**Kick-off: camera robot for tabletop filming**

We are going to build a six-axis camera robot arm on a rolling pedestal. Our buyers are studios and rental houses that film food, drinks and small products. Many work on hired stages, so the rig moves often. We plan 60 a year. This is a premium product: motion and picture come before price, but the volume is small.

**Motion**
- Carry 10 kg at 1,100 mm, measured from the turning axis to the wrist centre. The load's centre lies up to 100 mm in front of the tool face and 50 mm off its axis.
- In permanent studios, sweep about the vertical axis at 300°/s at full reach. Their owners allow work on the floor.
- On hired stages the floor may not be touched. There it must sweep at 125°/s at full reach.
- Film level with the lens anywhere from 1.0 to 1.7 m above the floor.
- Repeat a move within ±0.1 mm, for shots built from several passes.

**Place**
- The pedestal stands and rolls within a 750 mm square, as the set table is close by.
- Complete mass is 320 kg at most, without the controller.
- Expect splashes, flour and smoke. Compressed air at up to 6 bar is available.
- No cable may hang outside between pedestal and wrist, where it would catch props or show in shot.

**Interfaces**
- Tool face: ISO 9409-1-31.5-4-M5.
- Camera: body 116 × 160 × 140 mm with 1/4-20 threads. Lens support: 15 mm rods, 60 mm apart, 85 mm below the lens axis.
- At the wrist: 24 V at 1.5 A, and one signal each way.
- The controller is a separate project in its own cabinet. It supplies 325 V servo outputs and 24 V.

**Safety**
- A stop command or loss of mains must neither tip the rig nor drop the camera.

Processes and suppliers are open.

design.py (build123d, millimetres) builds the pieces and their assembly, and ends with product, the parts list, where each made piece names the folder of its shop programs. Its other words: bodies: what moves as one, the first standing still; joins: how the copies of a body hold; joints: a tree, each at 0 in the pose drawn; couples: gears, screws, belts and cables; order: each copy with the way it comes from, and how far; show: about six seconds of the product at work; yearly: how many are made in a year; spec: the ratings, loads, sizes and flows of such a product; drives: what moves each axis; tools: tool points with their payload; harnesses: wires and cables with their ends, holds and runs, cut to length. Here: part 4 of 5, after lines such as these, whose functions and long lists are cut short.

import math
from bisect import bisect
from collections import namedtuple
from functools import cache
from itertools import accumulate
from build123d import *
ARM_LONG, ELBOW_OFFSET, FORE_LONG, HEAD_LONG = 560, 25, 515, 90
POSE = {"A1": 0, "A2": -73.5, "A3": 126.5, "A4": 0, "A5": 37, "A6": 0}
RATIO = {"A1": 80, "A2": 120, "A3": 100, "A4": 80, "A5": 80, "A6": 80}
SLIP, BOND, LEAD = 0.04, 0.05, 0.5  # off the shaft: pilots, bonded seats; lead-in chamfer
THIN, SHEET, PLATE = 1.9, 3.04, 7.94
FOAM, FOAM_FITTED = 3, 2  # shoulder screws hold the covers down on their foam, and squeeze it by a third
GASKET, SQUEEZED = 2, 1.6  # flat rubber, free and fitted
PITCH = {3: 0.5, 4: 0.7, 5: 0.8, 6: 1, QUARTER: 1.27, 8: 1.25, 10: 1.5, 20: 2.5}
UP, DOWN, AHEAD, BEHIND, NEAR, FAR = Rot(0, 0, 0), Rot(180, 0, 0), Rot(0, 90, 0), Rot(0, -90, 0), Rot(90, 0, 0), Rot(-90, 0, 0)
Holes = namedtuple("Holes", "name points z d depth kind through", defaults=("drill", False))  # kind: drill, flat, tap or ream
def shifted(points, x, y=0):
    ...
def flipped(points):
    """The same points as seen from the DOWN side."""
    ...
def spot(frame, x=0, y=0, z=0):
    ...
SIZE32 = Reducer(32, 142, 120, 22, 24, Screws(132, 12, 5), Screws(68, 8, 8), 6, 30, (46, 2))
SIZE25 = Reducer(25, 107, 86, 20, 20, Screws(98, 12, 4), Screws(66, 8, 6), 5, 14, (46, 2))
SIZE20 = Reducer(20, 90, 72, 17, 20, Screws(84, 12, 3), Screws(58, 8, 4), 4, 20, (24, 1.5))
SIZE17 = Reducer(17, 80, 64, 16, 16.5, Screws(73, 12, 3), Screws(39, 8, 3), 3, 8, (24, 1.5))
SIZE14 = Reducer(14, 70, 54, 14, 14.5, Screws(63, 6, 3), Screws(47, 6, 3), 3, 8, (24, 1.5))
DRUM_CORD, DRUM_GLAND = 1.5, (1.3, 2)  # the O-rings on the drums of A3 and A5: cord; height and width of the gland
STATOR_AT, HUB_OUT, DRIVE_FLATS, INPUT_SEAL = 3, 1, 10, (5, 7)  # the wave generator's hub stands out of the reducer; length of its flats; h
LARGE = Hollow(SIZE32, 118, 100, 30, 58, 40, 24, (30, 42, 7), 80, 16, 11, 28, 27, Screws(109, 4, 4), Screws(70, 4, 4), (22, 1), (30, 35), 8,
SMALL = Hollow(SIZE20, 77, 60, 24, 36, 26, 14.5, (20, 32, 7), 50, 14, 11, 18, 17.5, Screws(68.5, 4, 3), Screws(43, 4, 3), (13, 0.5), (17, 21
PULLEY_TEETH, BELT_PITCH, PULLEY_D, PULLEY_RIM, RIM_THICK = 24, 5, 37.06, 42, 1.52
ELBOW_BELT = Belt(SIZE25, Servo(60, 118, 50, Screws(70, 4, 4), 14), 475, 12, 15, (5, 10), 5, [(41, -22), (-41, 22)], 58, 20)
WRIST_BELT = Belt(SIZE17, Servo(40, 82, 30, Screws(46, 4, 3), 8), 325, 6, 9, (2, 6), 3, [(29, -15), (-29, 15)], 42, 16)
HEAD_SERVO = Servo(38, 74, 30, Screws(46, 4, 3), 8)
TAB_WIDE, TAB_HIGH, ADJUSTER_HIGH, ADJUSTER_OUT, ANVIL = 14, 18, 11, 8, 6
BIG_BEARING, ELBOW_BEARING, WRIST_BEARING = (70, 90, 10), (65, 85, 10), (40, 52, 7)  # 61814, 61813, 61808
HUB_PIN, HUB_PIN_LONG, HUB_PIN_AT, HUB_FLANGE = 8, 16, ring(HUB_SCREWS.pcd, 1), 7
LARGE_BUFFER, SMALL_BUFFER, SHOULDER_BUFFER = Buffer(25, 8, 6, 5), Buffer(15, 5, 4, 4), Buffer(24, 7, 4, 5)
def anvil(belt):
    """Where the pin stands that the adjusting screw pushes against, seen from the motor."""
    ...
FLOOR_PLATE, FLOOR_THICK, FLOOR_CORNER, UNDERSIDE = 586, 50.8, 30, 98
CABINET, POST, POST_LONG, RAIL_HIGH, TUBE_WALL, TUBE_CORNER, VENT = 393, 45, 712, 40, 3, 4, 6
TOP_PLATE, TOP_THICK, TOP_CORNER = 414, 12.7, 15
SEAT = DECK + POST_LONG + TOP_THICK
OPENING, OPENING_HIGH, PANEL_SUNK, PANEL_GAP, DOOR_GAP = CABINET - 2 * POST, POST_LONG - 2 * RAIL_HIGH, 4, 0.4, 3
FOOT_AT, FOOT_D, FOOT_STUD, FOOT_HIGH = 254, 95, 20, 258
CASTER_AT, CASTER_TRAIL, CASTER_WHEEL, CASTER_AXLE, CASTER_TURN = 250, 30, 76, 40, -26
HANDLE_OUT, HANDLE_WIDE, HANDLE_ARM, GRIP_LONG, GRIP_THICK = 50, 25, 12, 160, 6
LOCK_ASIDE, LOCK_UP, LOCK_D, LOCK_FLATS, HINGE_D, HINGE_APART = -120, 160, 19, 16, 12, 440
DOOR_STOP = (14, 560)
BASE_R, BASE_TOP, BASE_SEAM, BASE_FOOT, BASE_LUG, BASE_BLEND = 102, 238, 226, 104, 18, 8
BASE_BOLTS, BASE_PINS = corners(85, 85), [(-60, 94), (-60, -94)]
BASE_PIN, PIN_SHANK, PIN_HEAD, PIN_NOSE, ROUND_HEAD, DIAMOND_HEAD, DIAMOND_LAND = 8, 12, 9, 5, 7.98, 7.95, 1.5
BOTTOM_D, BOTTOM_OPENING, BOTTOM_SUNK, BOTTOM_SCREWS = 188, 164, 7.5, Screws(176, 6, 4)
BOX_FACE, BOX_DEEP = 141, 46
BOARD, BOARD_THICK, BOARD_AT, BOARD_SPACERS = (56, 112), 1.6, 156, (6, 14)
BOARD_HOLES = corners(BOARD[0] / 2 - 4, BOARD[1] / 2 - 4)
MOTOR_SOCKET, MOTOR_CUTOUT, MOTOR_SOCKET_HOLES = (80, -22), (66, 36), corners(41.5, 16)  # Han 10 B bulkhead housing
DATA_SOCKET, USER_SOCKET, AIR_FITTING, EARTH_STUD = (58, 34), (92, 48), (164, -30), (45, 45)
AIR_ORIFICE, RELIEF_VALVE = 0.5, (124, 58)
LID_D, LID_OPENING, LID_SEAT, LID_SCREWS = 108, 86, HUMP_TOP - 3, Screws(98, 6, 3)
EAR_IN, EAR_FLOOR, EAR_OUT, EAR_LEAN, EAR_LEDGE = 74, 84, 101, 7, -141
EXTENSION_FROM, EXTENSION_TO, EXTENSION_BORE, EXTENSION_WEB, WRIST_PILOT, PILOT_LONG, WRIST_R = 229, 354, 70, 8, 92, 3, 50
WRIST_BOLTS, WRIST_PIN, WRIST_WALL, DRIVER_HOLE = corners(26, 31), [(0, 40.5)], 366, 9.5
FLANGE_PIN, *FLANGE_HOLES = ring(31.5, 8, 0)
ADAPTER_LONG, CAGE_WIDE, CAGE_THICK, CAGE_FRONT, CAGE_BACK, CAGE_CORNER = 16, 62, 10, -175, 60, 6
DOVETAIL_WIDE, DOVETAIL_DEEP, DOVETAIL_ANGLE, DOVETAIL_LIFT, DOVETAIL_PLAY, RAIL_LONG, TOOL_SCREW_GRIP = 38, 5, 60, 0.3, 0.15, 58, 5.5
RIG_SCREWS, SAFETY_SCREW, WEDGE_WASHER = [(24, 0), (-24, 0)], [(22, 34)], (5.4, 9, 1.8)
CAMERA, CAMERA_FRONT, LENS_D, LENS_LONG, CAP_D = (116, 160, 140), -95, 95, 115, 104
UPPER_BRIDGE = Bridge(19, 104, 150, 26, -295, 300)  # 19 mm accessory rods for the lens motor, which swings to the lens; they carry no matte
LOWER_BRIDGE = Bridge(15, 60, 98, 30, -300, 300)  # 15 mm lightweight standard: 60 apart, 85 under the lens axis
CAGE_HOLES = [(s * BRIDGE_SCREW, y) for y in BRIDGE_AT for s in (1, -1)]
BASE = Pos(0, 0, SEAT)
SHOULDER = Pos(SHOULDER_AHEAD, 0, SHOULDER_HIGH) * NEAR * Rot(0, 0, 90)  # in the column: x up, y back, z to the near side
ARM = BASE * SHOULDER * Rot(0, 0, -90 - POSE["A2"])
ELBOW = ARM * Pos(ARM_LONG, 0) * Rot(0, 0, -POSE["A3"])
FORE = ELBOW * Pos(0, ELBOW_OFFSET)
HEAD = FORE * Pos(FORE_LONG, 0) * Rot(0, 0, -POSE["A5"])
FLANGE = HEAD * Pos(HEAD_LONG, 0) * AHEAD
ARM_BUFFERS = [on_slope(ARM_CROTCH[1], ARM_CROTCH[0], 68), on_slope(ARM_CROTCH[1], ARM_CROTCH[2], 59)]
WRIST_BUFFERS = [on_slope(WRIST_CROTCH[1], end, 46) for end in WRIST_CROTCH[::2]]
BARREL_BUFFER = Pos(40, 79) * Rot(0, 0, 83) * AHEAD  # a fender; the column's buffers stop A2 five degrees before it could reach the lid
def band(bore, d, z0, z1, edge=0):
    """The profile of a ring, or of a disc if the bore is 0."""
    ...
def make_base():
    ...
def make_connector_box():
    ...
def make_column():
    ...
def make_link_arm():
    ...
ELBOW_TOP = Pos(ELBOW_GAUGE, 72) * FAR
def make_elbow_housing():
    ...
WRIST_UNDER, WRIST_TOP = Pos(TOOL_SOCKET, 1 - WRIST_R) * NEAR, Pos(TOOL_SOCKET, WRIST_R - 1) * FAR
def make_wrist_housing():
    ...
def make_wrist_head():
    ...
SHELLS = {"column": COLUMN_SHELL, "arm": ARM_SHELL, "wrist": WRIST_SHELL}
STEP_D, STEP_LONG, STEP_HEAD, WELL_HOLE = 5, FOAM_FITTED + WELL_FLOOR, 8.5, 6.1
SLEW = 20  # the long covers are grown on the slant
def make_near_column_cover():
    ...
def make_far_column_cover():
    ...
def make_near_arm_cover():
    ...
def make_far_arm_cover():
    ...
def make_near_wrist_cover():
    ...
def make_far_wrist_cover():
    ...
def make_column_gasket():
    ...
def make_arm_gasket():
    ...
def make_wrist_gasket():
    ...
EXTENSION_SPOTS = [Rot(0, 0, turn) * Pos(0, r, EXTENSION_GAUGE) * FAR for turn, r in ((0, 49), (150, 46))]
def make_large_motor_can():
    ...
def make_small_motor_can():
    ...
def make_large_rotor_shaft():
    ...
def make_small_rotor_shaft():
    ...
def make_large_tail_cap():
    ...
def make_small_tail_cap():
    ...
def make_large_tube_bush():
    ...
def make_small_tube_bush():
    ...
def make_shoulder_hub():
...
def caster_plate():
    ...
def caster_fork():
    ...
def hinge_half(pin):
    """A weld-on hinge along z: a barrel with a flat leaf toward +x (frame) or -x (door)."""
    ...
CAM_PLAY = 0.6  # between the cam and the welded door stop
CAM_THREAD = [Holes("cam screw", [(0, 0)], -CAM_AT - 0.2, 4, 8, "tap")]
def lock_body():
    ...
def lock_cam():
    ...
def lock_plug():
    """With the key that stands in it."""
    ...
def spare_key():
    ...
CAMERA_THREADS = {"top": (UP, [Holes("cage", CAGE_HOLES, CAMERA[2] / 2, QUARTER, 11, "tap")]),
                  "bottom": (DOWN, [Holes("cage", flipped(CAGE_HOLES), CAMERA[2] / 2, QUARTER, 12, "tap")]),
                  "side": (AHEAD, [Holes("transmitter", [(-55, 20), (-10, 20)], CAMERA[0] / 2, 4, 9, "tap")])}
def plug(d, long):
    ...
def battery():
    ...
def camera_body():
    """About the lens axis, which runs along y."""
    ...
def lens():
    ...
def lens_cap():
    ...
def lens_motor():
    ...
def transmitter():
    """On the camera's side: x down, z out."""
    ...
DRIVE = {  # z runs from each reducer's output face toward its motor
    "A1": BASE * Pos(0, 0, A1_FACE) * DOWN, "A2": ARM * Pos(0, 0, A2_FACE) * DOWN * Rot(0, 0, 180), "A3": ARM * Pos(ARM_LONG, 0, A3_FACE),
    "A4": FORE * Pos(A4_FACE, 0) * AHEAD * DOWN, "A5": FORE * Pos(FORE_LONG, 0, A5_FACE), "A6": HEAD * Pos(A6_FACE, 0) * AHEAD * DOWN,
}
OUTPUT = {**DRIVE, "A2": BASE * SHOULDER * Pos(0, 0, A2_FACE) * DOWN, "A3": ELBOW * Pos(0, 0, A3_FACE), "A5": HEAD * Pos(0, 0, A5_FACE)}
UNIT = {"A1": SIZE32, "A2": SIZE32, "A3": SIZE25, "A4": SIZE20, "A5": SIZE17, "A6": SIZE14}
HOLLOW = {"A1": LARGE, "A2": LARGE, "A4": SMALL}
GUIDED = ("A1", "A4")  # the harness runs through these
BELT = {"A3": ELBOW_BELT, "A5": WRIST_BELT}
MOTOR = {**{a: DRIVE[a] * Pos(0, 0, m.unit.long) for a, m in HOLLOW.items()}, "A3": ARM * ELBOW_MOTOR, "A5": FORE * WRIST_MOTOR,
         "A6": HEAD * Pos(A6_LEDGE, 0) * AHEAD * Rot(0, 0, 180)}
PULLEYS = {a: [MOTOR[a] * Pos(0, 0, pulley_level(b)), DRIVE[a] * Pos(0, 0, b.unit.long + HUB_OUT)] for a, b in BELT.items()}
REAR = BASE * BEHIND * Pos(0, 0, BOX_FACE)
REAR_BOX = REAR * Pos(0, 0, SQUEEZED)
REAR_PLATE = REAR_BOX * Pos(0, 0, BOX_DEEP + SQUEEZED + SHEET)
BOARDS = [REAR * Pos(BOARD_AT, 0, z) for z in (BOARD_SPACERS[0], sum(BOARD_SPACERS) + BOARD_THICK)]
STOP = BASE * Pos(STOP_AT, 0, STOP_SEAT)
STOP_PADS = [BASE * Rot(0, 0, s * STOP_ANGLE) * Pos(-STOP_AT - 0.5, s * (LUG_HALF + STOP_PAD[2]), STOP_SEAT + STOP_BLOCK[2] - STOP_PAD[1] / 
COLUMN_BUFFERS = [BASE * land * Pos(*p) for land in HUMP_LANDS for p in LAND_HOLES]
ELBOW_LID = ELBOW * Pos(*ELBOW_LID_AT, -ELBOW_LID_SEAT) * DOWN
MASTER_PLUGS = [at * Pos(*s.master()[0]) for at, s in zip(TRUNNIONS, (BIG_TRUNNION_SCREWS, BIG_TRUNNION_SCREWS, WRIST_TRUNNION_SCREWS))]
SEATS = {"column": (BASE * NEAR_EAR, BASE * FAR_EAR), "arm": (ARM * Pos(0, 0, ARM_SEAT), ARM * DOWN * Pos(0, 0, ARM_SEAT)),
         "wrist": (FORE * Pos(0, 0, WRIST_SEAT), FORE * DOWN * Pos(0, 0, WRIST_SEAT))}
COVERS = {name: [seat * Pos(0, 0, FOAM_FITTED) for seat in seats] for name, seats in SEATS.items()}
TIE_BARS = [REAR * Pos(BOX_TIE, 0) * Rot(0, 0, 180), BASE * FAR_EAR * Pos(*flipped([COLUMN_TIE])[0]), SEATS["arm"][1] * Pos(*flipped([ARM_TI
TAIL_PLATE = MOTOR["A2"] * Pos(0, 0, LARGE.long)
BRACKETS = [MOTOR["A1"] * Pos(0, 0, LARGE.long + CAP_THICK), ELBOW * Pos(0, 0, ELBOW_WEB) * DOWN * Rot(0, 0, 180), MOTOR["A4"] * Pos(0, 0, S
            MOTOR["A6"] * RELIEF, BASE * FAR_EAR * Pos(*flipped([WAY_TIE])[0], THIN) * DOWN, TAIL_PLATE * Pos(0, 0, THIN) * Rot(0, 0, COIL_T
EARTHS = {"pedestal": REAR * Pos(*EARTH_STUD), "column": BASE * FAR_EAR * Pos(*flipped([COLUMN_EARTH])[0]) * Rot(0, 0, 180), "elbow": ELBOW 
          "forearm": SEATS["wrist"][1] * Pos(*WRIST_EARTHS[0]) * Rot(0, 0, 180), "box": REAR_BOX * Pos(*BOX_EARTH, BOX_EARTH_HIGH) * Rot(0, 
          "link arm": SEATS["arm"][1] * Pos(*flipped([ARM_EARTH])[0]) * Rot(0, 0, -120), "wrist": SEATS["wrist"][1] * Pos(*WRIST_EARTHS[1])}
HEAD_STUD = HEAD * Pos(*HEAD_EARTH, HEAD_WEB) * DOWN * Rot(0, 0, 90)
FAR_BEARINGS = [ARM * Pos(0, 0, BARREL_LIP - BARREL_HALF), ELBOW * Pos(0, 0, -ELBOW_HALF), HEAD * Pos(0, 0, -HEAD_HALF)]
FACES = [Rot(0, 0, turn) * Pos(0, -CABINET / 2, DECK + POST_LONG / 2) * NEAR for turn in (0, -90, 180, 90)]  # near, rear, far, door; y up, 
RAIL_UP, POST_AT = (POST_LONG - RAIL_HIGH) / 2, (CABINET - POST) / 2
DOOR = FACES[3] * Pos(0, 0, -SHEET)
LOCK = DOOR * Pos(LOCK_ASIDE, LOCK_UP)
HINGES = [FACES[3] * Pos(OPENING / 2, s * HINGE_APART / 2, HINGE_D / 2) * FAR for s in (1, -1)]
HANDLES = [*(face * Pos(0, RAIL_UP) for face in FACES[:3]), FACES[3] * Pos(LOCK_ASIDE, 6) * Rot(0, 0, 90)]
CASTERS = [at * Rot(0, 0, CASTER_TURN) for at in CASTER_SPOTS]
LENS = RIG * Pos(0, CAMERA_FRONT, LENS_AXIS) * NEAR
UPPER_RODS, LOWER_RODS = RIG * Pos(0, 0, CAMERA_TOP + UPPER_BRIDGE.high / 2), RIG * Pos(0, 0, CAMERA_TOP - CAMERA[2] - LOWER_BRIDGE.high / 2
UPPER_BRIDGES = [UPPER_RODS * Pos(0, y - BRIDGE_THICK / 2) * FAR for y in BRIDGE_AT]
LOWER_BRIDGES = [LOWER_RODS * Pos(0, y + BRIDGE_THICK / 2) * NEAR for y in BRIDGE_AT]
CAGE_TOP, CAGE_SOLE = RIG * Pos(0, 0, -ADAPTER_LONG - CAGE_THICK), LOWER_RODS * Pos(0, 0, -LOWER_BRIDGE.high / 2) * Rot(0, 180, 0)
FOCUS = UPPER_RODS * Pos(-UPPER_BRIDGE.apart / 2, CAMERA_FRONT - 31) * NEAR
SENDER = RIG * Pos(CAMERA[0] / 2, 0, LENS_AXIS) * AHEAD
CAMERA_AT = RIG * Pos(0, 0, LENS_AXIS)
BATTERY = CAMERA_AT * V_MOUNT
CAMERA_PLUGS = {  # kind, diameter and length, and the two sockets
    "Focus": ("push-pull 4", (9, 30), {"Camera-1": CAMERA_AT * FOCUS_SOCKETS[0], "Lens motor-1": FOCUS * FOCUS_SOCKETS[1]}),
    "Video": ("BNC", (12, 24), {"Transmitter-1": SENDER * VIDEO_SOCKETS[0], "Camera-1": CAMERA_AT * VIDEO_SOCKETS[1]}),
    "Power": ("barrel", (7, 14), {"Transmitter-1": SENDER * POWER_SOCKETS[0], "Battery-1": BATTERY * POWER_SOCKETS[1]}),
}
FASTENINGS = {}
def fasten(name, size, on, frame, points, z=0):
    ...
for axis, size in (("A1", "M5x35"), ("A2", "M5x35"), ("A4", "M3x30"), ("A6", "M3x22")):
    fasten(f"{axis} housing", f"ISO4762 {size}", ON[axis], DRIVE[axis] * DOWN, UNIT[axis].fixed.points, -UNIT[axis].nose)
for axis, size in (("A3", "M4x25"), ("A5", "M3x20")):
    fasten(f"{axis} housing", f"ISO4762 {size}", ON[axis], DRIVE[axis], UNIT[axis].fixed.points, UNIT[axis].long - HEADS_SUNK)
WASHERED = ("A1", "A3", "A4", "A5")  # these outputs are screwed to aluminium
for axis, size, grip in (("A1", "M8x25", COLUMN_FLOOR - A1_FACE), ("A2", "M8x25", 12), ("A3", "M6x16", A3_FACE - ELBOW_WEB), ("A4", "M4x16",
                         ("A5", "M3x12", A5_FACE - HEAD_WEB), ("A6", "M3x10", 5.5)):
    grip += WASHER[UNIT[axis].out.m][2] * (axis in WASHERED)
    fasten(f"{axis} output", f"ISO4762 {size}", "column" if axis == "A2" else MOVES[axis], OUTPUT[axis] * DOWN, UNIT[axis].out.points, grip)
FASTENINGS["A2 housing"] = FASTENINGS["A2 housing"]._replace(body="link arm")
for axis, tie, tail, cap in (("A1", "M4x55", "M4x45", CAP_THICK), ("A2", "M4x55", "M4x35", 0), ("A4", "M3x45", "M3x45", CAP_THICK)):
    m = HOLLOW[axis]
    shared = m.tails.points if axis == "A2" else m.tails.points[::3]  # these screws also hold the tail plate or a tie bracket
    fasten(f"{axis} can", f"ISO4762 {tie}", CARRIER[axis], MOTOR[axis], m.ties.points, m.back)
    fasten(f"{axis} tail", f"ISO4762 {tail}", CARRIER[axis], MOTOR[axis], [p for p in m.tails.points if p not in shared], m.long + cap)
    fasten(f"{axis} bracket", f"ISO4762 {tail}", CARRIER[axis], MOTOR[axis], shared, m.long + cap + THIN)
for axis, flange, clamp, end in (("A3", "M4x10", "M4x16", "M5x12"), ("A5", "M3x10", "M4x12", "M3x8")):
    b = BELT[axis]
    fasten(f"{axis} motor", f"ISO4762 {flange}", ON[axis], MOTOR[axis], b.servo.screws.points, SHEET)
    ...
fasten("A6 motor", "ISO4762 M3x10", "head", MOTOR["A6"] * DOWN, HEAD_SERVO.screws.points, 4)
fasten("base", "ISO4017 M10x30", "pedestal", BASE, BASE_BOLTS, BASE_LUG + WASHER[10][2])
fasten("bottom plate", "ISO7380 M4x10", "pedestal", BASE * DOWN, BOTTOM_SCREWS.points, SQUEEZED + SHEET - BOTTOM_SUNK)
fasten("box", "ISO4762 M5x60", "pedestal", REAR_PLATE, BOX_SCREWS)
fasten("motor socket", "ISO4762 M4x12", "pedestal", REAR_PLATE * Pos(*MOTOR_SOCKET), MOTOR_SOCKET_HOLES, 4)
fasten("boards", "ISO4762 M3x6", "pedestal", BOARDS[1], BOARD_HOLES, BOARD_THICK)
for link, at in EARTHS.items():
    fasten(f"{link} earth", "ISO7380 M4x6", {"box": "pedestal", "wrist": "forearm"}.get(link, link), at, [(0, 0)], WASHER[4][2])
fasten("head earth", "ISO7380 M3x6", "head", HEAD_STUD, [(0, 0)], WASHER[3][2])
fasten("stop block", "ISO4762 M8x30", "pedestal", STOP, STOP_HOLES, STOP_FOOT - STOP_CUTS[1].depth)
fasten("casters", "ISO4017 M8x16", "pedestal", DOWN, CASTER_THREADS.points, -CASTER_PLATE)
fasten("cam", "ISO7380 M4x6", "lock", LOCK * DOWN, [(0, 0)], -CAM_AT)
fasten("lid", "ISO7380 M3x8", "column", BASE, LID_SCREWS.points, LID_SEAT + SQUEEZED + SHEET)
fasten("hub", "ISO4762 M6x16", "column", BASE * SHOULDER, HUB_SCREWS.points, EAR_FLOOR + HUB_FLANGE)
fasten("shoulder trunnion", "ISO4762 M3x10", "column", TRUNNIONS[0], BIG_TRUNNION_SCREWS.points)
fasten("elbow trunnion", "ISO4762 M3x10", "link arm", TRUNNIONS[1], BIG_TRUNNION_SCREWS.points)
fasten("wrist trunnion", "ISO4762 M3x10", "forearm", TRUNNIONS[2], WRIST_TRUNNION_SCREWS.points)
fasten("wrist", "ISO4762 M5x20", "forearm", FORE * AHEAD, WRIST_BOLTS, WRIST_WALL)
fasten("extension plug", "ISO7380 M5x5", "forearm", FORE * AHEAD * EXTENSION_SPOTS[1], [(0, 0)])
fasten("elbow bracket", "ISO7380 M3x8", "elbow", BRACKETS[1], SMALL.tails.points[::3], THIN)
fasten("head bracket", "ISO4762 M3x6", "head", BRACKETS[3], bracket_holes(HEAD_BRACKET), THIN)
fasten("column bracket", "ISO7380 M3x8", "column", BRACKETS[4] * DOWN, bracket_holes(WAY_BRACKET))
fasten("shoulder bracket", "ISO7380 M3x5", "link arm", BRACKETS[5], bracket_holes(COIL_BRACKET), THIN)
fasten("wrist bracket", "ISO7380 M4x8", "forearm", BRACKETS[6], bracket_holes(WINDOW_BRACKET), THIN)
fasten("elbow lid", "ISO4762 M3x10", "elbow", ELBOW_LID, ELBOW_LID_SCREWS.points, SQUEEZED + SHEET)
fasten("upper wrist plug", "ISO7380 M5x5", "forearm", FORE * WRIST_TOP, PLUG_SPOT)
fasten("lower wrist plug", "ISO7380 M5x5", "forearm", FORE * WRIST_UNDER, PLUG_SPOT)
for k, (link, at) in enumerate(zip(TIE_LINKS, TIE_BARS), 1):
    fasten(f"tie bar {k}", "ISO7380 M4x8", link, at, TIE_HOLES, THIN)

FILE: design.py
for name, link in (("column", "column"), ("arm", "link arm"), ("wrist", "forearm")):  # 0.6 Nm, for 106 MPa under the shoulder
    shell = SHELLS[name]
    fasten(f"near {name} cover", "STEPPED M4x6", link, SEATS[name][0], shell.screws)
    fasten(f"far {name} cover", "STEPPED M4x6", link, SEATS[name][1], flipped(shell.screws))
fasten("tool", "ISO4762 M5x14", "flange", FLANGE, FLANGE_HOLES[::2], TOOL_SCREW_GRIP)
fasten("rig", "ISO4017 M5x20", "flange", CAGE_TOP * DOWN, RIG_SCREWS, WEDGE_WASHER[2])
fasten("safety", "ISO4017 M5x10", "flange", CAGE_TOP, SAFETY_SCREW, CAGE_THICK + WEDGE_WASHER[2])
fasten("cage top", "UNC 1/4-20x1.5", "flange", CAGE_TOP, CAGE_HOLES, CAGE_THICK - 5)
fasten("cage sole", "UNC 1/4-20x1.75", "flange", CAGE_SOLE, CAGE_HOLES, CAGE_THICK - 5)
fasten("transmitter", "ISO4762 M4x25", "flange", SENDER, CAMERA_THREADS["side"][1][0].points, 18)
for k in (0, 1):
    fasten(f"upper pinch {k}", "ISO4762 M5x25", "flange", UPPER_BRIDGES[k] * NEAR, pinch_screws(UPPER_BRIDGE), UPPER_BRIDGE.high / 2)
    fasten(f"lower pinch {k}", "LEVER M5x25" if k else "ISO4762 M5x25", "flange", LOWER_BRIDGES[k] * NEAR, pinch_screws(LOWER_BRIDGE), LOWER_BRIDGE.high / 2)


def screws(size):
    return [at * screw(size) for f in FASTENINGS.values() if f.size == size for at in f.places]


def each(places, piece):
    return [at * piece for at in places]


def plugs(name):
    _, size, places = CAMERA_PLUGS[name]
    return each(places.values(), plug(*size))


def gaskets(name):
    return [SEATS[name][0], SEATS[name][1] * Pos(0, 0, FOAM) * DOWN]


def output_pin(axis):
    return OUTPUT[axis] * Pos(*UNIT[axis].dowel[0], -UNIT[axis].pin)


def output_washers(axis):
    return each([at * DOWN for at in FASTENINGS[f"{axis} output"].places], washer(UNIT[axis].out.m))


def output_seal(axis):
    return OUTPUT[axis] * Pos(0, 0, 0.39 * UNIT[axis].oring[1])


def circlips(*axes):
    m = HOLLOW[axes[0]]
    return each([MOTOR[axis] * Pos(0, 0, m.bearing_at - m.circlip.wide) for axis in axes], circlip(m))


def tube_bushes(axis):
    front, tail = bush_levels(HOLLOW[axis])
    return [DRIVE[axis] * Pos(0, 0, tail), DRIVE[axis] * Pos(0, 0, front) * DOWN]


def drum_seal(axis):
    return DRIVE[axis] * Pos(0, 0, UNIT[axis].nose - DRUM_GLAND[1] / 2) * o_ring(UNIT[axis].drum, DRUM_CORD)


def keys(axis):
    b = BELT[axis]
    return each([at * Pos(key_foot(b) + b.key[0] / 2, 0, (b.pulley - b.key[1]) / 2) for at in PULLEYS[axis]], slab(b.key[0], b.key[0], b.key[1]))


if __name__ == "__main__":
    large = [MOTOR["A1"], MOTOR["A2"]]
    assembly = Compound(children=[
        Pos(0, 0, UNDERSIDE) * make_floor_plate(),  # Floor plate-1
        *each([face * Pos(-POST_AT, 0, -POST / 2) * FAR * Rot(0, 0, -90) for face in FACES], make_post()),  # Post
        *each([face * Pos(0, s * RAIL_UP, -POST / 2) * BEHIND for s in (-1, 1) for face in FACES], make_rail()),  # Rail
        *each([face * Pos(0, -PANEL_GAP, -PANEL_SUNK - PLATE) for face in FACES[:3]], make_panel()),  # Panel
        Pos(0, 0, SEAT - TOP_THICK) * make_top_plate(),  # Top plate-1
        DOOR * make_door(),  # Door-1
        DOOR * Pos((DOOR_STOP[0] - OPENING) / 2, 0, -SHEET) * make_door_stop(),  # Door stop-1
        *each([at * Pos(s * (GRIP_LONG + HANDLE_ARM) / 2, 0) for at in HANDLES for s in (1, -1)], make_handle_arm()),  # Handle arm
        *each([at * Pos(0, 0, HANDLE_OUT - GRIP_THICK) for at in HANDLES], make_handle_grip()),  # Handle grip
        *each(HINGES, hinge_half(True)),  # Hinge pin half
        *each(HINGES, hinge_half(False)),  # Hinge door half
        LOCK * lock_body(),  # Lock body-1
        LOCK * lock_plug(),  # Lock plug-1
        LOCK * DOWN * nut(LOCK_D, 22, 2.8),  # Lock nut-1
        LOCK * lock_cam(),  # Lock cam-1
        LOCK * Pos(0, -11.8, 32) * o_ring(13, 1.4),  # Key ring-1
        LOCK * Pos(0, -20.6, 32) * spare_key(),  # Spare key-1
        *each([Pos(*p) for p in FOOT_HOLES.points], foot()),  # Levelling foot
        *each([Pos(*p) for p in FOOT_HOLES.points], plain(band(0, FOOT_D, 0, 11, 2))),  # Foot pad
        *each([Pos(*p, UNDERSIDE) * DOWN for p in FOOT_HOLES.points], nut(20, *NUT[20])),  # Foot lock nut
        *each(CASTER_SPOTS, caster_plate()),  # Caster plate
        *each(CASTERS, caster_fork()),  # Caster fork
        *each([at * Pos(0, -CASTER_TRAIL, CASTER_AXLE) * AHEAD for at in CASTERS], plain(band(10.1, CASTER_WHEEL, -16, 16, 5))),  # Caster wheel
        BASE * make_base(),  # Base-1
        BASE * Pos(*BASE_PINS[0]) * locating_pin(ROUND_HEAD),  # Base pin-1
        BASE * Pos(*BASE_PINS[1]) * locating_pin(DIAMOND_HEAD, DIAMOND_LAND),  # Diamond pin-1
        *each([BASE * Pos(*p, BASE_LUG) for p in BASE_BOLTS], washer(10)),  # Washer M10
        BASE * Pos(0, 0, BOTTOM_SUNK) * DOWN * make_bottom_gasket(),  # Bottom gasket-1
        BASE * Pos(0, 0, BOTTOM_SUNK - SQUEEZED) * DOWN * make_bottom_plate(),  # Bottom plate-1
        REAR_BOX * make_connector_box(),  # Connector box-1
        *each([REAR, REAR_BOX * Pos(0, 0, BOX_DEEP)], make_box_gasket()),  # Box gasket
        REAR_PLATE * Pos(0, 0, -SHEET) * make_connector_plate(),  # Connector plate-1
        REAR_PLATE * Pos(*MOTOR_SOCKET) * motor_socket(),  # Motor socket-1
        *each([REAR_PLATE * Pos(*p, -SHEET) * DOWN for p in shifted(MOTOR_SOCKET_HOLES, *MOTOR_SOCKET)], nut(4, *NUT[4])),  # Motor socket nut
        REAR_PLATE * Pos(*DATA_SOCKET) * panel_socket(16, 20, 13, 14, 12, (135, 225)),  # Data socket-1
        REAR_PLATE * Pos(*USER_SOCKET) * panel_socket(16, 20, 13, 14, 12, (45,)),  # Signal socket-1
        *each([REAR_PLATE * Pos(*p, -SHEET) * DOWN for p in (DATA_SOCKET, USER_SOCKET, RELIEF_VALVE)], nut(16, *THIN_NUT[16])),  # Socket nut
        REAR_PLATE * Pos(*AIR_FITTING) * air_fitting(),  # Air fitting-1
        REAR_PLATE * Pos(*RELIEF_VALVE) * relief_valve(),  # Relief valve-1
        REAR_PLATE * Pos(*AIR_FITTING, -SHEET) * DOWN * nut(10, *THIN_NUT[10]),  # Fitting nut-1
        BOARDS[0] * make_resolver_board(),  # Resolver board-1
        BOARDS[1] * make_interface_board(),  # Interface board-1
        *each([BOARDS[0] * Pos(*p, -BOARD_SPACERS[0]) for p in BOARD_HOLES], spacer(BOARD_SPACERS[0])),  # Short spacer
        *each([BOARDS[1] * Pos(*p, -BOARD_SPACERS[1]) for p in BOARD_HOLES], spacer(BOARD_SPACERS[1])),  # Long spacer
        STOP * make_stop_block(),  # Stop block-1
        *each(STOP_PADS, make_stop_pad()),  # Stop pad
        BASE * make_column(),  # Column-1
        BASE * Pos(0, 0, LID_SEAT) * make_lid_gasket(),  # Lid gasket-1
        BASE * Pos(0, 0, LID_SEAT + SQUEEZED) * make_column_lid(),  # Column lid-1
        BASE * SHOULDER * make_shoulder_hub(),  # Shoulder hub-1
        BASE * SHOULDER * DOWN * make_shoulder_trunnion(),  # Shoulder trunnion-1
        BASE * SHOULDER * DOWN * Pos(0, 0, EAR_FLOOR + 2) * grommet(),  # Grommet-1
        ARM * make_link_arm(),  # Link arm-1
        ARM * Pos(ARM_LONG, 0) * DOWN * make_elbow_trunnion(),  # Elbow trunnion-1
        ELBOW * make_elbow_housing(),  # Elbow housing-1
        ELBOW_LID * make_elbow_gasket(),  # Elbow gasket-1
        ELBOW_LID * Pos(0, 0, SQUEEZED) * make_elbow_lid(),  # Elbow lid-1
        FORE * AHEAD * make_extension(),  # Extension-1
        FORE * make_wrist_housing(),  # Wrist housing-1
        FORE * Pos(FORE_LONG, 0) * DOWN * make_wrist_trunnion(),  # Wrist trunnion-1
        HEAD * make_wrist_head(),  # Wrist head-1
        HEAD * AHEAD * make_tool_flange(),  # Tool flange-1
        COVERS["column"][0] * make_near_column_cover(),  # Near column cover-1
        COVERS["column"][1] * make_far_column_cover(),  # Far column cover-1
        COVERS["arm"][0] * Rot(0, 0, SLEW) * make_near_arm_cover(),  # Near arm cover-1
        COVERS["arm"][1] * Rot(0, 0, -SLEW) * make_far_arm_cover(),  # Far arm cover-1
        COVERS["wrist"][0] * make_near_wrist_cover(),  # Near wrist cover-1
        COVERS["wrist"][1] * make_far_wrist_cover(),  # Far wrist cover-1
        *each(gaskets("column"), make_column_gasket()),  # Column gasket
        *each(gaskets("arm"), make_arm_gasket()),  # Arm gasket
        *each(gaskets("wrist"), make_wrist_gasket()),  # Wrist gasket
        *screws("STEPPED M4x6"),  # Shoulder screw M4x6

        DRIVE["A1"] * reducer_housing(SIZE32, LARGE),  # A1 reducer housing-1
        OUTPUT["A1"] * reducer_output(SIZE32, True, LARGE.tube[0]),  # A1 reducer output-1
        OUTPUT["A1"] * input_seal(SIZE32),  # A1 input seal-1
        DRIVE["A1"] * wave_generator(SIZE32, LARGE),  # A1 wave generator-1
        DRIVE["A2"] * reducer_housing(SIZE32, LARGE),  # A2 reducer housing-1
        OUTPUT["A2"] * reducer_output(SIZE32, True, pinned=False),  # A2 reducer output-1
        OUTPUT["A2"] * input_seal(SIZE32),  # A2 input seal-1
        DRIVE["A2"] * wave_generator(SIZE32, LARGE),  # A2 wave generator-1
        DRIVE["A3"] * reducer_housing(SIZE25),  # A3 reducer housing-1
        OUTPUT["A3"] * reducer_output(SIZE25),  # A3 reducer output-1
        DRIVE["A3"] * wave_generator(SIZE25, belt=ELBOW_BELT),  # A3 wave generator-1
        DRIVE["A4"] * reducer_housing(SIZE20, SMALL),  # A4 reducer housing-1
        OUTPUT["A4"] * reducer_output(SIZE20, True, SMALL.tube[0]),  # A4 reducer output-1
        OUTPUT["A4"] * input_seal(SIZE20),  # A4 input seal-1
        DRIVE["A4"] * wave_generator(SIZE20, SMALL),  # A4 wave generator-1
        DRIVE["A5"] * reducer_housing(SIZE17),  # A5 reducer housing-1
        OUTPUT["A5"] * reducer_output(SIZE17),  # A5 reducer output-1
        DRIVE["A5"] * wave_generator(SIZE17, belt=WRIST_BELT),  # A5 wave generator-1
        DRIVE["A6"] * reducer_housing(SIZE14),  # A6 reducer housing-1
        OUTPUT["A6"] * reducer_output(SIZE14),  # A6 reducer output-1
        DRIVE["A6"] * Rot(0, 0, 180) * wave_generator(SIZE14),  # A6 wave generator-1
        *each(large, make_large_motor_can()),  # Large motor can
        *each(large, make_large_rotor_shaft()),  # Large rotor shaft
        *each(large, stator(LARGE)),  # Large stator
        *each(large, rotor(LARGE)),  # Large rotor
        *each([at * Pos(0, 0, LARGE.bearing_at) for at in large], bearing_ring(LARGE.bearing, True)),  # Large tail bearing outer
        *each([at * Pos(0, 0, LARGE.bearing_at) for at in large], bearing_ring(LARGE.bearing, False)),  # Large tail bearing inner
        *circlips("A1", "A2"),  # Large circlip
        *each(large, brake_body(LARGE)),  # Large brake
        *each(large, brake_disc(LARGE)),  # Large brake disc
        *each(large, resolver_stator(LARGE)),  # Large resolver
        *each(large, resolver_rotor(LARGE)),  # Large resolver rotor
        DRIVE["A1"] * make_large_guide_tube(),  # Large guide tube-1
        tube_bushes("A1")[0] * make_large_tail_cap(),  # Large tail cap-1
        *each(tube_bushes("A1"), make_large_tube_bush()),  # Large tube bush
        MOTOR["A4"] * make_small_motor_can(),  # Small motor can-1
        MOTOR["A4"] * make_small_rotor_shaft(),  # Small rotor shaft-1
        MOTOR["A4"] * stator(SMALL),  # Small stator-1
        MOTOR["A4"] * rotor(SMALL),  # Small rotor-1
        MOTOR["A4"] * Pos(0, 0, SMALL.bearing_at) * bearing_ring(SMALL.bearing, True),  # Small tail bearing outer-1
        MOTOR["A4"] * Pos(0, 0, SMALL.bearing_at) * bearing_ring(SMALL.bearing, False),  # Small tail bearing inner-1
        *circlips("A4"),  # Small circlip
        MOTOR["A4"] * brake_body(SMALL),  # Small brake-1
        MOTOR["A4"] * brake_disc(SMALL),  # Small brake disc-1
        MOTOR["A4"] * resolver_stator(SMALL),  # Small resolver-1
        MOTOR["A4"] * resolver_rotor(SMALL),  # Small resolver rotor-1
        DRIVE["A4"] * make_small_guide_tube(),  # Small guide tube-1
        tube_bushes("A4")[0] * make_small_tail_cap(),  # Small tail cap-1
        *each(tube_bushes("A4"), make_small_tube_bush()),  # Small tube bush
        MOTOR["A3"] * servo_case(ELBOW_BELT.servo),  # A3 motor-1
        MOTOR["A3"] * servo_shaft(ELBOW_BELT.servo, ELBOW_BELT),  # A3 motor shaft-1
        MOTOR["A3"] * make_elbow_motor_plate(),  # Elbow motor plate-1
        *each(PULLEYS["A3"], make_elbow_pulley()),  # Elbow pulley
        *each([at * Pos(0, 0, ELBOW_BELT.pulley) for at in PULLEYS["A3"]], make_elbow_pulley_washer()),  # Elbow pulley washer
        *keys("A3"),  # Elbow pulley key
        PULLEYS["A3"][0] * Pos(0, 0, RIM_THICK + 0.75) * toothed_belt(ELBOW_BELT),  # Elbow belt-1
        MOTOR["A5"] * servo_case(WRIST_BELT.servo),  # A5 motor-1
        MOTOR["A5"] * servo_shaft(WRIST_BELT.servo, WRIST_BELT),  # A5 motor shaft-1
        MOTOR["A5"] * make_wrist_motor_plate(),  # Wrist motor plate-1
        *each(PULLEYS["A5"], make_wrist_pulley()),  # Wrist pulley
        *each([at * Pos(0, 0, WRIST_BELT.pulley) for at in PULLEYS["A5"]], make_wrist_pulley_washer()),  # Wrist pulley washer
        *keys("A5"),  # Wrist pulley key
        PULLEYS["A5"][0] * Pos(0, 0, RIM_THICK + 0.75) * toothed_belt(WRIST_BELT),  # Wrist belt-1
        *each([MOTOR[a] * Pos(*anvil(b), -8) for a, b in BELT.items()], dowel(ANVIL, 24)),  # Anvil pin
        *each([MOTOR[a] * Pos(b.tab, 0, ADJUSTER_HIGH) * BEHIND for a, b in BELT.items()], nut(4, *NUT[4])),  # Adjuster lock nut
        *each([MOTOR[a] * Pos(*p, SHEET) for a, b in BELT.items() for p in b.clamps], washer(4)),  # Washer M4
        *output_washers("A1"),  # A1 output washer
        *output_washers("A3"),  # A3 output washer
        *output_washers("A4"),  # A4 output washer
        *output_washers("A5"),  # A5 output washer
        *each(EARTHS.values(), serrated_washer(4)),  # Earth lock washer
        HEAD_STUD * serrated_washer(3),  # Head lock washer-1
        MOTOR["A6"] * servo_case(HEAD_SERVO),  # A6 motor-1
        MOTOR["A6"] * servo_shaft(HEAD_SERVO),  # A6 motor shaft-1
        FAR_BEARINGS[0] * bearing_ring(BIG_BEARING, True),  # Support bearing outer-1
        FAR_BEARINGS[0] * bearing_ring(BIG_BEARING, False),  # Support bearing inner-1
        FAR_BEARINGS[1] * bearing_ring(ELBOW_BEARING, True),  # Elbow bearing outer-1
        FAR_BEARINGS[1] * bearing_ring(ELBOW_BEARING, False),  # Elbow bearing inner-1
        FAR_BEARINGS[2] * bearing_ring(WRIST_BEARING, True),  # Wrist bearing outer-1
        FAR_BEARINGS[2] * bearing_ring(WRIST_BEARING, False),  # Wrist bearing inner-1
        *each([DRIVE[a] * Pos(0, 0, 8) for a in ("A1", "A2")], lip_seal(SIZE32, 8)),  # Large lip seal
        DRIVE["A4"] * Pos(0, 0, 6.5) * lip_seal(SIZE20, 7),  # Forearm lip seal-1
        DRIVE["A6"] * Pos(0, 0, 4) * lip_seal(SIZE14, 6),  # Flange lip seal-1
        drum_seal("A3"),  # Elbow drum seal-1
        drum_seal("A5"),  # Wrist drum seal-1
        *each(map(output_seal, ("A1", "A2", "A3")), o_ring(*SIZE32.oring)),  # Large O-ring
        *each(map(output_seal, ("A4", "A5", "A6")), o_ring(*SIZE20.oring)),  # Small O-ring
        BASE * SHOULDER * Pos(*HUB_PIN_AT[0], EAR_FLOOR + HUB_FLANGE - HUB_PIN_LONG) * dowel(HUB_PIN, HUB_PIN_LONG),  # Dowel 8x16-1
        *each(map(output_pin, ("A1", "A2")), dowel(6, 12)),  # Dowel 6x12
        *each([output_pin("A3"), FLANGE * Pos(*FLANGE_PIN, -4)], dowel(5, 10)),  # Dowel 5x10
        *each([output_pin("A4"), FORE * AHEAD * Pos(*WRIST_PIN[0], EXTENSION_TO + PILOT_LONG - 4.5)], dowel(4, 8)),  # Dowel 4x8
        *each(map(output_pin, ("A5", "A6")), dowel(3, 6)),  # Dowel 3x6
        BRACKETS[0] * make_large_tie_bracket(),  # Large tie bracket-1
        *each(BRACKETS[1:3], make_small_tie_bracket()),  # Small tie bracket
        BRACKETS[3] * make_head_tie_bracket(),  # Head tie bracket-1
        BRACKETS[4] * make_column_tie_bracket(),  # Column tie bracket-1
        BRACKETS[5] * make_shoulder_tie_bracket(),  # Shoulder tie bracket-1
        BRACKETS[6] * make_wrist_tie_bracket(),  # Wrist tie bracket-1
        *each(TIE_BARS, make_tie_bar()),  # Tie bar
        TAIL_PLATE * make_tail_plate(),  # Tail plate-1
        ARM * BARREL_BUFFER * buffer(SHOULDER_BUFFER),  # Shoulder buffer-1
        *each(COLUMN_BUFFERS, buffer(LARGE_BUFFER)),  # Column buffer
        *each([ARM * at for at in ARM_BUFFERS], buffer(LARGE_BUFFER)),  # Fork buffer
        *each([FORE * at for at in WRIST_BUFFERS], buffer(SMALL_BUFFER)),  # Wrist buffer
        *each(MASTER_PLUGS, plain([(0, -3), (2.4, -3, LEAD), (2.4, 0), (3.5, 0), (3.5, 1.5, LEAD), (0, 1.5)])),  # Mastering plug
        *each([ELBOW * ELBOW_TOP, FORE * AHEAD * EXTENSION_SPOTS[0]], gauge_cartridge()),  # Gauge cartridge
        *each([FORE * AHEAD * Pos(*p) for p in WRIST_BOLTS], plain(band(0, DRIVER_HOLE + 0.3, 440, 446, LEAD))),  # Blanking plug
        FORE * WRIST_UNDER * panel_socket(10, 13, 12, 17, 7),  # Tool socket-1
        FLANGE * make_camera_adapter(),  # Camera adapter-1
        CAGE_TOP * make_cage_top(),  # Cage top-1
        *each([at * DOWN for name in ("rig", "safety") for at in FASTENINGS[name].places], plain(band(*WEDGE_WASHER[:2], 0, WEDGE_WASHER[2]))),  # Wedge washer
        CAGE_SOLE * make_cage_sole(),  # Cage sole-1
        *each(UPPER_BRIDGES, make_upper_rod_bridge()),  # Upper rod bridge
        *each(LOWER_BRIDGES, make_lower_rod_bridge()),  # Lower rod bridge
        *each([UPPER_RODS * Pos(s * UPPER_BRIDGE.apart / 2, UPPER_BRIDGE.rod_from) * FAR for s in (-1, 1)], make_upper_rod()),  # Upper rod
        *each([LOWER_RODS * Pos(s * LOWER_BRIDGE.apart / 2, LOWER_BRIDGE.rod_from) * FAR for s in (-1, 1)], make_lower_rod()),  # Lower rod
        CAMERA_AT * camera_body(),  # Camera-1
        LENS * lens(),  # Lens-1
        LENS * Pos(0, 0, LENS_LONG) * lens_cap(),  # Lens cap-1
        FOCUS * lens_motor(),  # Lens motor-1
        SENDER * transmitter(),  # Transmitter-1
        BATTERY * battery(),  # Battery-1
        *plugs("Focus"),  # Focus plug
        *plugs("Video"),  # Video plug
        *plugs("Power"),  # Power plug
        *screws("ISO4762 M3x6"),  # Cap screw M3x6
        *screws("ISO4762 M3x10"),  # Cap screw M3x10
        *screws("ISO4762 M3x12"),  # Cap screw M3x12
        *screws("ISO4762 M3x20"),  # Cap screw M3x20
        *screws("ISO4762 M3x22"),  # Cap screw M3x22
        *screws("ISO4762 M3x30"),  # Cap screw M3x30
        *screws("ISO4762 M3x45"),  # Cap screw M3x45
        *screws("ISO4762 M4x10"),  # Cap screw M4x10
        *screws("ISO4762 M4x12"),  # Cap screw M4x12
        *screws("ISO4762 M4x16"),  # Cap screw M4x16
        *screws("ISO4762 M4x25"),  # Cap screw M4x25
        *screws("ISO4762 M4x35"),  # Cap screw M4x35
        *screws("ISO4762 M4x45"),  # Cap screw M4x45
        *screws("ISO4762 M4x55"),  # Cap screw M4x55
        *screws("ISO4762 M5x14"),  # Cap screw M5x14
        *screws("ISO4762 M5x20"),  # Cap screw M5x20
        *screws("ISO4762 M5x25"),  # Cap screw M5x25
        *screws("ISO4762 M5x35"),  # Cap screw M5x35
        *screws("ISO4762 M5x60"),  # Cap screw M5x60
        *screws("ISO4762 M6x16"),  # Cap screw M6x16
        *screws("ISO4762 M8x25"),  # Cap screw M8x25
        *screws("ISO4762 M8x30"),  # Cap screw M8x30
        *screws("UNC 1/4-20x1.5"),  # Cap screw 1/4-20x1.5
        *screws("UNC 1/4-20x1.75"),  # Cap screw 1/4-20x1.75
        *screws("LEVER M5x25"),  # Clamp lever M5x25
        *screws("ISO7380 M3x5"),  # Button screw M3x5
        *screws("ISO7380 M3x6"),  # Button screw M3x6
        *screws("ISO7380 M3x8"),  # Button screw M3x8
        *screws("ISO7380 M4x6"),  # Button screw M4x6
        *screws("ISO7380 M4x8"),  # Button screw M4x8
        *screws("ISO7380 M4x10"),  # Button screw M4x10
        *screws("ISO7380 M5x5"),  # Button screw M5x5
        *screws("ISO7380 M5x12"),  # Button screw M5x12
        *screws("ISO4017 M4x16"),  # Hex screw M4x16
        *screws("ISO4017 M4x20"),  # Hex screw M4x20
        *screws("ISO4017 M5x10"),  # Hex screw M5x10
        *screws("ISO4017 M5x20"),  # Hex screw M5x20
        *screws("ISO4017 M8x16"),  # Hex screw M8x16
        *screws("ISO4017 M10x30"),  # Hex screw M10x30
    ])


# ================================================================ the product
SCREW_KIND = {"ISO4762": "Cap screw", "UNC": "Cap screw", "ISO7380": "Button screw", "ISO4017": "Hex screw", "LEVER": "Clamp lever", "STEPPED": "Shoulder screw"}


def screw_name(size):
    standard, thread = size.split()
    return f"{SCREW_KIND[standard]} {thread}"


def fixed(name):
    """The copies of one set of screws."""
    size, before = FASTENINGS[name].size, list(FASTENINGS.values())[:list(FASTENINGS).index(name)]
    first = sum(len(f.places) for f in before if f.size == size) + 1
    return [f"{screw_name(size)}-{first + k}" for k in range(len(FASTENINGS[name].places))]


def many(name, last, first=1):
    return [f"{name}-{k}" for k in range(first, last + 1)]


def one(*names, k=1):
    return [f"{name}-{k}" for name in names]


def made(material, finish, *names):
    return {name: {"folder": name.lower().replace(" ", "_"), "material": material, "finish": finish} for name in names}


def female(cuts, side=UP):
    return [{"male": False, "d": h.d, "pitch": PITCH[h.d], "from": spot(side, *p, h.z), "to": spot(side, *p, h.z - h.depth)} for h in cuts for p in h.points]


def male(d, z0, z1, pitch=None):
    return [{"male": True, "d": d, "pitch": pitch or PITCH[d], "from": [0, 0, z0], "to": [0, 0, z1]}]


def bought(name, finish, material, grams, threads=None):
    return {"bought": name, "finish": finish, "material": material, "grams": grams, **({"threads": threads} if threads else {})}


PAINT, POWDER, ANODISED = "#141414 paint", "#1c1c1e paint", "#161616 anodised aluminium"
CAMERA_KIT = "cinema camera kit with PL-mount prime lens and protected V-mount battery 14.4 V 98 Wh"
REDUCER_GRAMS = {32: 4500, 25: 2100, 20: 1380, 17: 600, 14: 520}
pieces = {
    **made("mild steel S235", POWDER, "Floor plate", "Top plate", "Post", "Rail", "Panel", "Door", "Door stop", "Handle arm", "Handle grip", "Bottom plate",
           "Connector plate", "Column lid", "Elbow lid"),
    **made("mild steel S235", "zinc steel", "Elbow motor plate", "Wrist motor plate", "Large tie bracket", "Small tie bracket", "Head tie bracket", "Tail plate", "Tie bar",
           "Column tie bracket", "Shoulder tie bracket", "Wrist tie bracket", "Elbow pulley washer", "Wrist pulley washer"),
    **made("aluminium A356", PAINT, "Base", "Connector box", "Column", "Link arm", "Elbow housing", "Wrist housing", "Wrist head"),
    **made("aluminium 6061-T6", PAINT, "Extension"),
    **made("aluminium 6061-T6", "aluminium", "Large motor can", "Small motor can", "Large tail cap", "Small tail cap", "Elbow pulley", "Wrist pulley"),
    **made("stainless steel 304", "stainless steel", "Large guide tube", "Small guide tube"),
    **made("acetal (POM)", "white plastic", "Large tube bush", "Small tube bush"),
    **made("aluminium 6061-T6", ANODISED, "Camera adapter", "Cage top", "Cage sole", "Upper rod bridge", "Lower rod bridge", "Upper rod", "Lower rod"),
    **made("alloy steel 42CrMo4", "steel", "Large rotor shaft", "Small rotor shaft"),
    **made("steel C45", "blackened steel", "Shoulder hub", "Shoulder trunnion", "Elbow trunnion", "Wrist trunnion", "Tool flange", "Stop block"),
    **made("resin", PAINT, *(f"{side} {name} cover" for name in SHELLS for side in ("Near", "Far"))),
    **made("foam", "black rubber", "Column gasket", "Arm gasket", "Wrist gasket"),  # closed-cell EPDM
    **made("rubber NBR", "black rubber", "Bottom gasket", "Box gasket", "Lid gasket", "Elbow gasket"),
    **made("TPU", "black rubber", "Stop pad"),  # 90 Shore A
    **made("FR4", "green plastic", "Resolver board", "Interface board"),
    **{screw_name(f.size): {"bought": f.size} for f in FASTENINGS.values()},
    **{f"Cap screw {size}": bought(f"socket cap screw {size} UNC, ASME B18.3", "blackened steel", "steel", round(long / 4), male(d, 0, -long)) for size, (d, long) in INCH_SCREWS.items()},
    "Clamp lever M5x25": bought("ratchet clamp lever M5 x 25", "stainless steel", "stainless steel 304", 14, male(5, 0, -25)),
    **{f"{axis} output washer": {"bought": f"ISO7089 M{UNIT[axis].out.m}"} for axis in WASHERED},
    "Shoulder screw M4x6": bought(f"socket shoulder screw, thread M4 x 6, shoulder {STEP_D} x {STEP_LONG}, head {STEP_HEAD}", "blackened steel", "steel", 3, male(4, 0, -6)),
    **{f"{name} circlip": {**bought(f"inverted circlip JV {m.bearing[1]} for a bore", "blackened steel", "spring steel", grams), "flexible": True} for name, m, grams in (("Large", LARGE, 5), ("Small", SMALL, 2))},
    **{name: {"bought": size} for name, size in {
        "Foot lock nut": "ISO4032 M20", "Adjuster lock nut": "ISO4032 M4", "Socket nut": "ISO4035 M16x1.5", "Fitting nut": "ISO4035 M10x1", "Washer M10": "ISO7089 M10",
        "Washer M4": "ISO7089 M4", "Anvil pin": "ISO2338 6x24", "Motor socket nut": "ISO4032 M4",
        "Large O-ring": "ORING 46x2", "Small O-ring": "ORING 24x1.5", "Elbow drum seal": "ORING 86x1.5", "Wrist drum seal": "ORING 64x1.5",
        "Small tail bearing outer": "BEARING 6804", "Small tail bearing inner": "BEARING 6804", **{f"Dowel {s}": f"ISO2338 {s}" for s in ("8x16", "6x12", "5x10", "4x8", "3x6")}}.items()},
    **{f"{name} {half}": bought(f"sealed ball bearing {size} C3", "steel", "bearing steel 100Cr6", grams / 2) for half in ("outer", "inner")
       for name, size, grams in (("Large tail bearing", "61806-2RS 30x42x7", 26), ("Support bearing", "61814-2RS 70x90x10", 140),
                                 ("Elbow bearing", "61813-2RS 65x85x10", 130), ("Wrist bearing", "61808-2RS 40x52x7", 34))},
    **{f"Hinge {half} half": bought("weld-on hinge 12 x 64", POWDER, "mild steel S235", 40) for half in ("pin", "door")},
    "Lock body": bought("cam lock 19 mm with key", "chrome", "zinc", 15, male(LOCK_D, SHEET, -SHEET - CAM_PLAY, 1)), "Lock plug": bought("cam lock 19 mm with key", "chrome", "brass", 18, female(CAM_THREAD, DOWN)),
    "Lock nut": bought("nut M19 x 1 for a cam lock", "zinc steel", "steel", 3, [{**male(LOCK_D, 0, 2.8, 1)[0], "male": False}]), "Lock cam": bought("straight cam 28 mm for a cam lock", "zinc steel", "steel", 9),
    "Key ring": bought("split key ring 16 mm", "chrome", "spring steel", 0.5), "Spare key": bought("spare key", "chrome", "brass", 7),
    "Levelling foot": bought("levelling foot 95 mm, M20 x 200, 20 kN", "stainless steel", "stainless steel 304", 1250, male(FOOT_STUD, 58, FOOT_HIGH)),
    "Foot pad": bought("levelling foot 95 mm, M20 x 200, 20 kN", "#f07818 plastic", "TPU", 90),
    **{f"Caster {part}": bought("swivel castor 76 mm, 150 kg", finish, material, grams)
       for part, finish, material, grams in (("plate", "zinc steel", "steel", 280), ("fork", POWDER, "steel", 240), ("wheel", "black plastic", "PA6", 160))},
    # Sockets and fitting come with a seal under the flange, which is not drawn
    "Motor socket": bought("heavy-duty bulkhead inlet, size 10 B, male insert with 42 crimp pins 10 A 400 V and leading earth", "aluminium", "aluminium A380", 190),
    **{f"{name} socket": bought(f"M12 panel socket, {code}-coded, 4 pins, 4 A, with leads", "chrome", "brass", 22, male(16, 0, -12, 1.5)) for name, code in (("Signal", "A"), ("Data", "B"))},
    "Tool socket": bought("M8 panel socket, 4 pins, 4 A, with leads and cap", "blackened steel", "brass", 14, male(10, 0, -7)),
    "Air fitting": bought("bulkhead push-in fitting for sealing air, 6 mm hose, with 0.5 mm orifice", "black plastic", "brass", 30, male(10, 0, -10, 1)),

    "Relief valve": bought("enclosure relief vent M16 x 1.5, opens at 10 mbar, 20 l/min at 20 mbar", "black plastic", "PA6", 5, male(16, 0, -12, 1.5)),
    **{f"{name} spacer": bought(f"hexagon spacer M3 x {long}, male and female", "brass", "brass", long / 5, male(3, 0, -6) + female([Holes("", [(0, 0)], long, 3, 5.2)]))
       for name, long in zip(("Short", "Long"), BOARD_SPACERS)},
    **{f"{name} pin": bought(f"hardened locating pin, {shape} head {d} with tapered nose, shank {BASE_PIN} m6", "steel", "steel", 7)
       for name, shape, d in (("Base", "round", ROUND_HEAD), ("Diamond", "diamond", DIAMOND_HEAD))},
    "Grommet": bought("cable grommet for a 56 mm hole", "black rubber", "rubber NBR", 7),
    # The lip seals are ordered to suit the reducers, narrower than the DIN 3760 series.
    **{f"{name} lip seal": bought(f"rotary shaft seal {size}", "black rubber", "rubber NBR", grams) for name, size, grams in (("Large", "120x142x8", 55), ("Forearm", "72x90x7", 24), ("Flange", "54x70x6", 14))},
    **{f"{name} buffer": bought(f"polyurethane stop buffer {b.d} x {b.high}, 90 Shore A, with M{b.m} stud", "black rubber", "TPU", grams, male(b.m, 0, -b.stud))
       for name, b, grams in (("Shoulder", SHOULDER_BUFFER, 7), ("Column", LARGE_BUFFER, 10), ("Fork", LARGE_BUFFER, 10), ("Wrist", SMALL_BUFFER, 2))},
    "Earth lock washer": bought("serrated lock washer DIN 6798 A 4.3", "zinc steel", "spring steel", 0.15),
    "Head lock washer": bought("serrated lock washer DIN 6798 A 3.2", "zinc steel", "spring steel", 0.07),
    "Wedge washer": bought("wedge-locking washer pair M5, DIN 25201-4", "zinc steel", "steel", 0.5),
    "Blanking plug": bought("blanking plug for a 9.5 mm hole", "black rubber", "rubber NBR", 0.5),
    "Mastering plug": bought("blanking plug for a 4.5 mm hole", "black rubber", "rubber NBR", 0.1),
    "Gauge cartridge": bought("mastering gauge cartridge M5 with cap", "blackened steel", "steel", 8, male(5, 0, -5)),
    "Elbow belt": bought("toothed belt 475-5M-12", "black rubber", "rubber CR", 22), "Wrist belt": bought("toothed belt 325-5M-6", "black rubber", "rubber CR", 8),
    "Elbow pulley key": bought("parallel key DIN 6885 B 5x5x10", "steel", "steel C45", 2), "Wrist pulley key": bought("parallel key DIN 6885 B 2x2x6", "steel", "steel C45", 0.2),
    "Camera": bought(CAMERA_KIT, "#121212 paint", "aluminium", 2600, [t for side, cuts in CAMERA_THREADS.values() for t in female(cuts, side)]),
    "Lens": bought(CAMERA_KIT, ANODISED, "aluminium", 1300), "Lens cap": bought("push-on lens cap 100 mm", "#202020 plastic", "TPE", 35),
    "Lens motor": bought("focus motor 14 V with 19 mm rod clamp and module 0.8 gear", ANODISED, "aluminium", 260),
    "Transmitter": bought("wireless video transmitter 14 V with two aerials", "black plastic", "aluminium", 220), "Battery": bought(CAMERA_KIT, "black plastic", "ABS", 550),
    **{f"{name} plug": bought(f"{kind} plug of a ready-made lead", "black plastic", "brass", size[0]) for name, (kind, size, _) in CAMERA_PLUGS.items()},
}
for axis, unit in UNIT.items():
    name = f"{axis} strain wave reducer unit, size {unit.size}, {RATIO[axis]}:1, with crossed roller bearing"
    stub = female(stub_thread(BELT[axis], unit.long + HUB_OUT)) if axis in BELT else None
    for part, share, threads in (("reducer housing", 0.48, female(housing_threads(unit))), ("reducer output", 0.38, female(output_threads(unit), DOWN)), ("wave generator", 0.14, stub)):
        pieces[f"{axis} {part}"] = bought(name, "steel", "alloy steel 42CrMo4", round(share * REDUCER_GRAMS[unit.size]), threads)
    if axis in HOLLOW:
        pieces[f"{axis} input seal"] = bought(name, "black rubber", "rubber NBR", round(unit.shaft / 4))
for size, motor, brake, grams in (("Large", "1000 W, 3.2 Nm, 100 x 30", "3 Nm, 11 W", (1050, 250, 480, 70, 260, 45)), ("Small", "200 W, 0.64 Nm, 60 x 24", "0.8 Nm, 6 W", (290, 70, 150, 20, 85, 20))):
    names = [f"frameless servomotor 325 V {motor}", f"spring-applied brake 24 V {brake}", f"{size.lower()} hollow-shaft resolver 7 V 10 kHz"]
    for k, part in enumerate(("stator", "rotor", "brake", "brake disc", "resolver", "resolver rotor")):
        pieces[f"{size} {part}"] = bought(names[k // 2], "copper" if part == "stator" else "steel", "steel", grams[k])
for axis, rating, grams in (("A3", "600 W, 1.9 Nm, 60", 2000), ("A5", "150 W, 0.48 Nm, 40", 650), ("A6", "100 W, 0.24 Nm, 38", 450)):
    name, b = f"AC servomotor 325 V {rating} mm frame, with 24 V brake and resolver", BELT.get(axis)
    pieces[f"{axis} motor"] = bought(name, "black paint", "steel", 0.9 * grams, female(servo_threads(b.servo)) if b else female(RELIEF_THREADS, RELIEF))
    pieces[f"{axis} motor shaft"] = bought(name, "steel", "steel", 0.1 * grams, b and female(stub_thread(b, pulley_level(b))))

BUILT_IN = {"A1": ("Large", 1), "A2": ("Large", 2), "A4": ("Small", 1)}
BELTED = {"A3": ("Elbow", 1), "A5": ("Wrist", 2)}
OUTPUT_PIN = dict(zip(POSE, ["Dowel 6x12-1", "Dowel 6x12-2", "Dowel 5x10-1", "Dowel 4x8-1", "Dowel 3x6-1", "Dowel 3x6-2"]))
OUTPUT_SEAL = dict(zip(POSE, many("Large O-ring", 3) + many("Small O-ring", 3)))


def motor_parts(axis, *parts):
    size, k = BUILT_IN[axis]
    return [f"{size} {part}-{k}" for part in parts]


def motor_frame(axis):
    return [f"{axis} reducer housing-1", *motor_parts(axis, "motor can", "stator", "tail bearing outer", "circlip", "brake", "resolver", *["tail cap", "tube bush"] * (axis in GUIDED))]


def belt_frame(axis):
    name, k = BELTED[axis]
    return [*one(f"{axis} reducer housing", f"{axis} motor", f"{name} motor plate", f"{name} belt", f"{name} drum seal"), *one("Anvil pin", "Adjuster lock nut", k=k), *many("Washer M4", 2 * k, 2 * k - 1)]


def pulley_parts(axis, k):
    return one(*(f"{BELTED[axis][0]} {part}" for part in ("pulley key", "pulley", "pulley washer")), k=k)


def washers_of(axis):
    return many(f"{axis} output washer", UNIT[axis].out.count * (axis in WASHERED))


def output_parts(axis):
    return [f"{axis} reducer output-1", OUTPUT_PIN[axis], OUTPUT_SEAL[axis], *many(f"{axis} input seal", axis in HOLLOW), *washers_of(axis)]


def cover_parts(name):
    return [*one(f"Near {name} cover", f"Far {name} cover"), *many(f"{name.capitalize()} gasket", 2)]
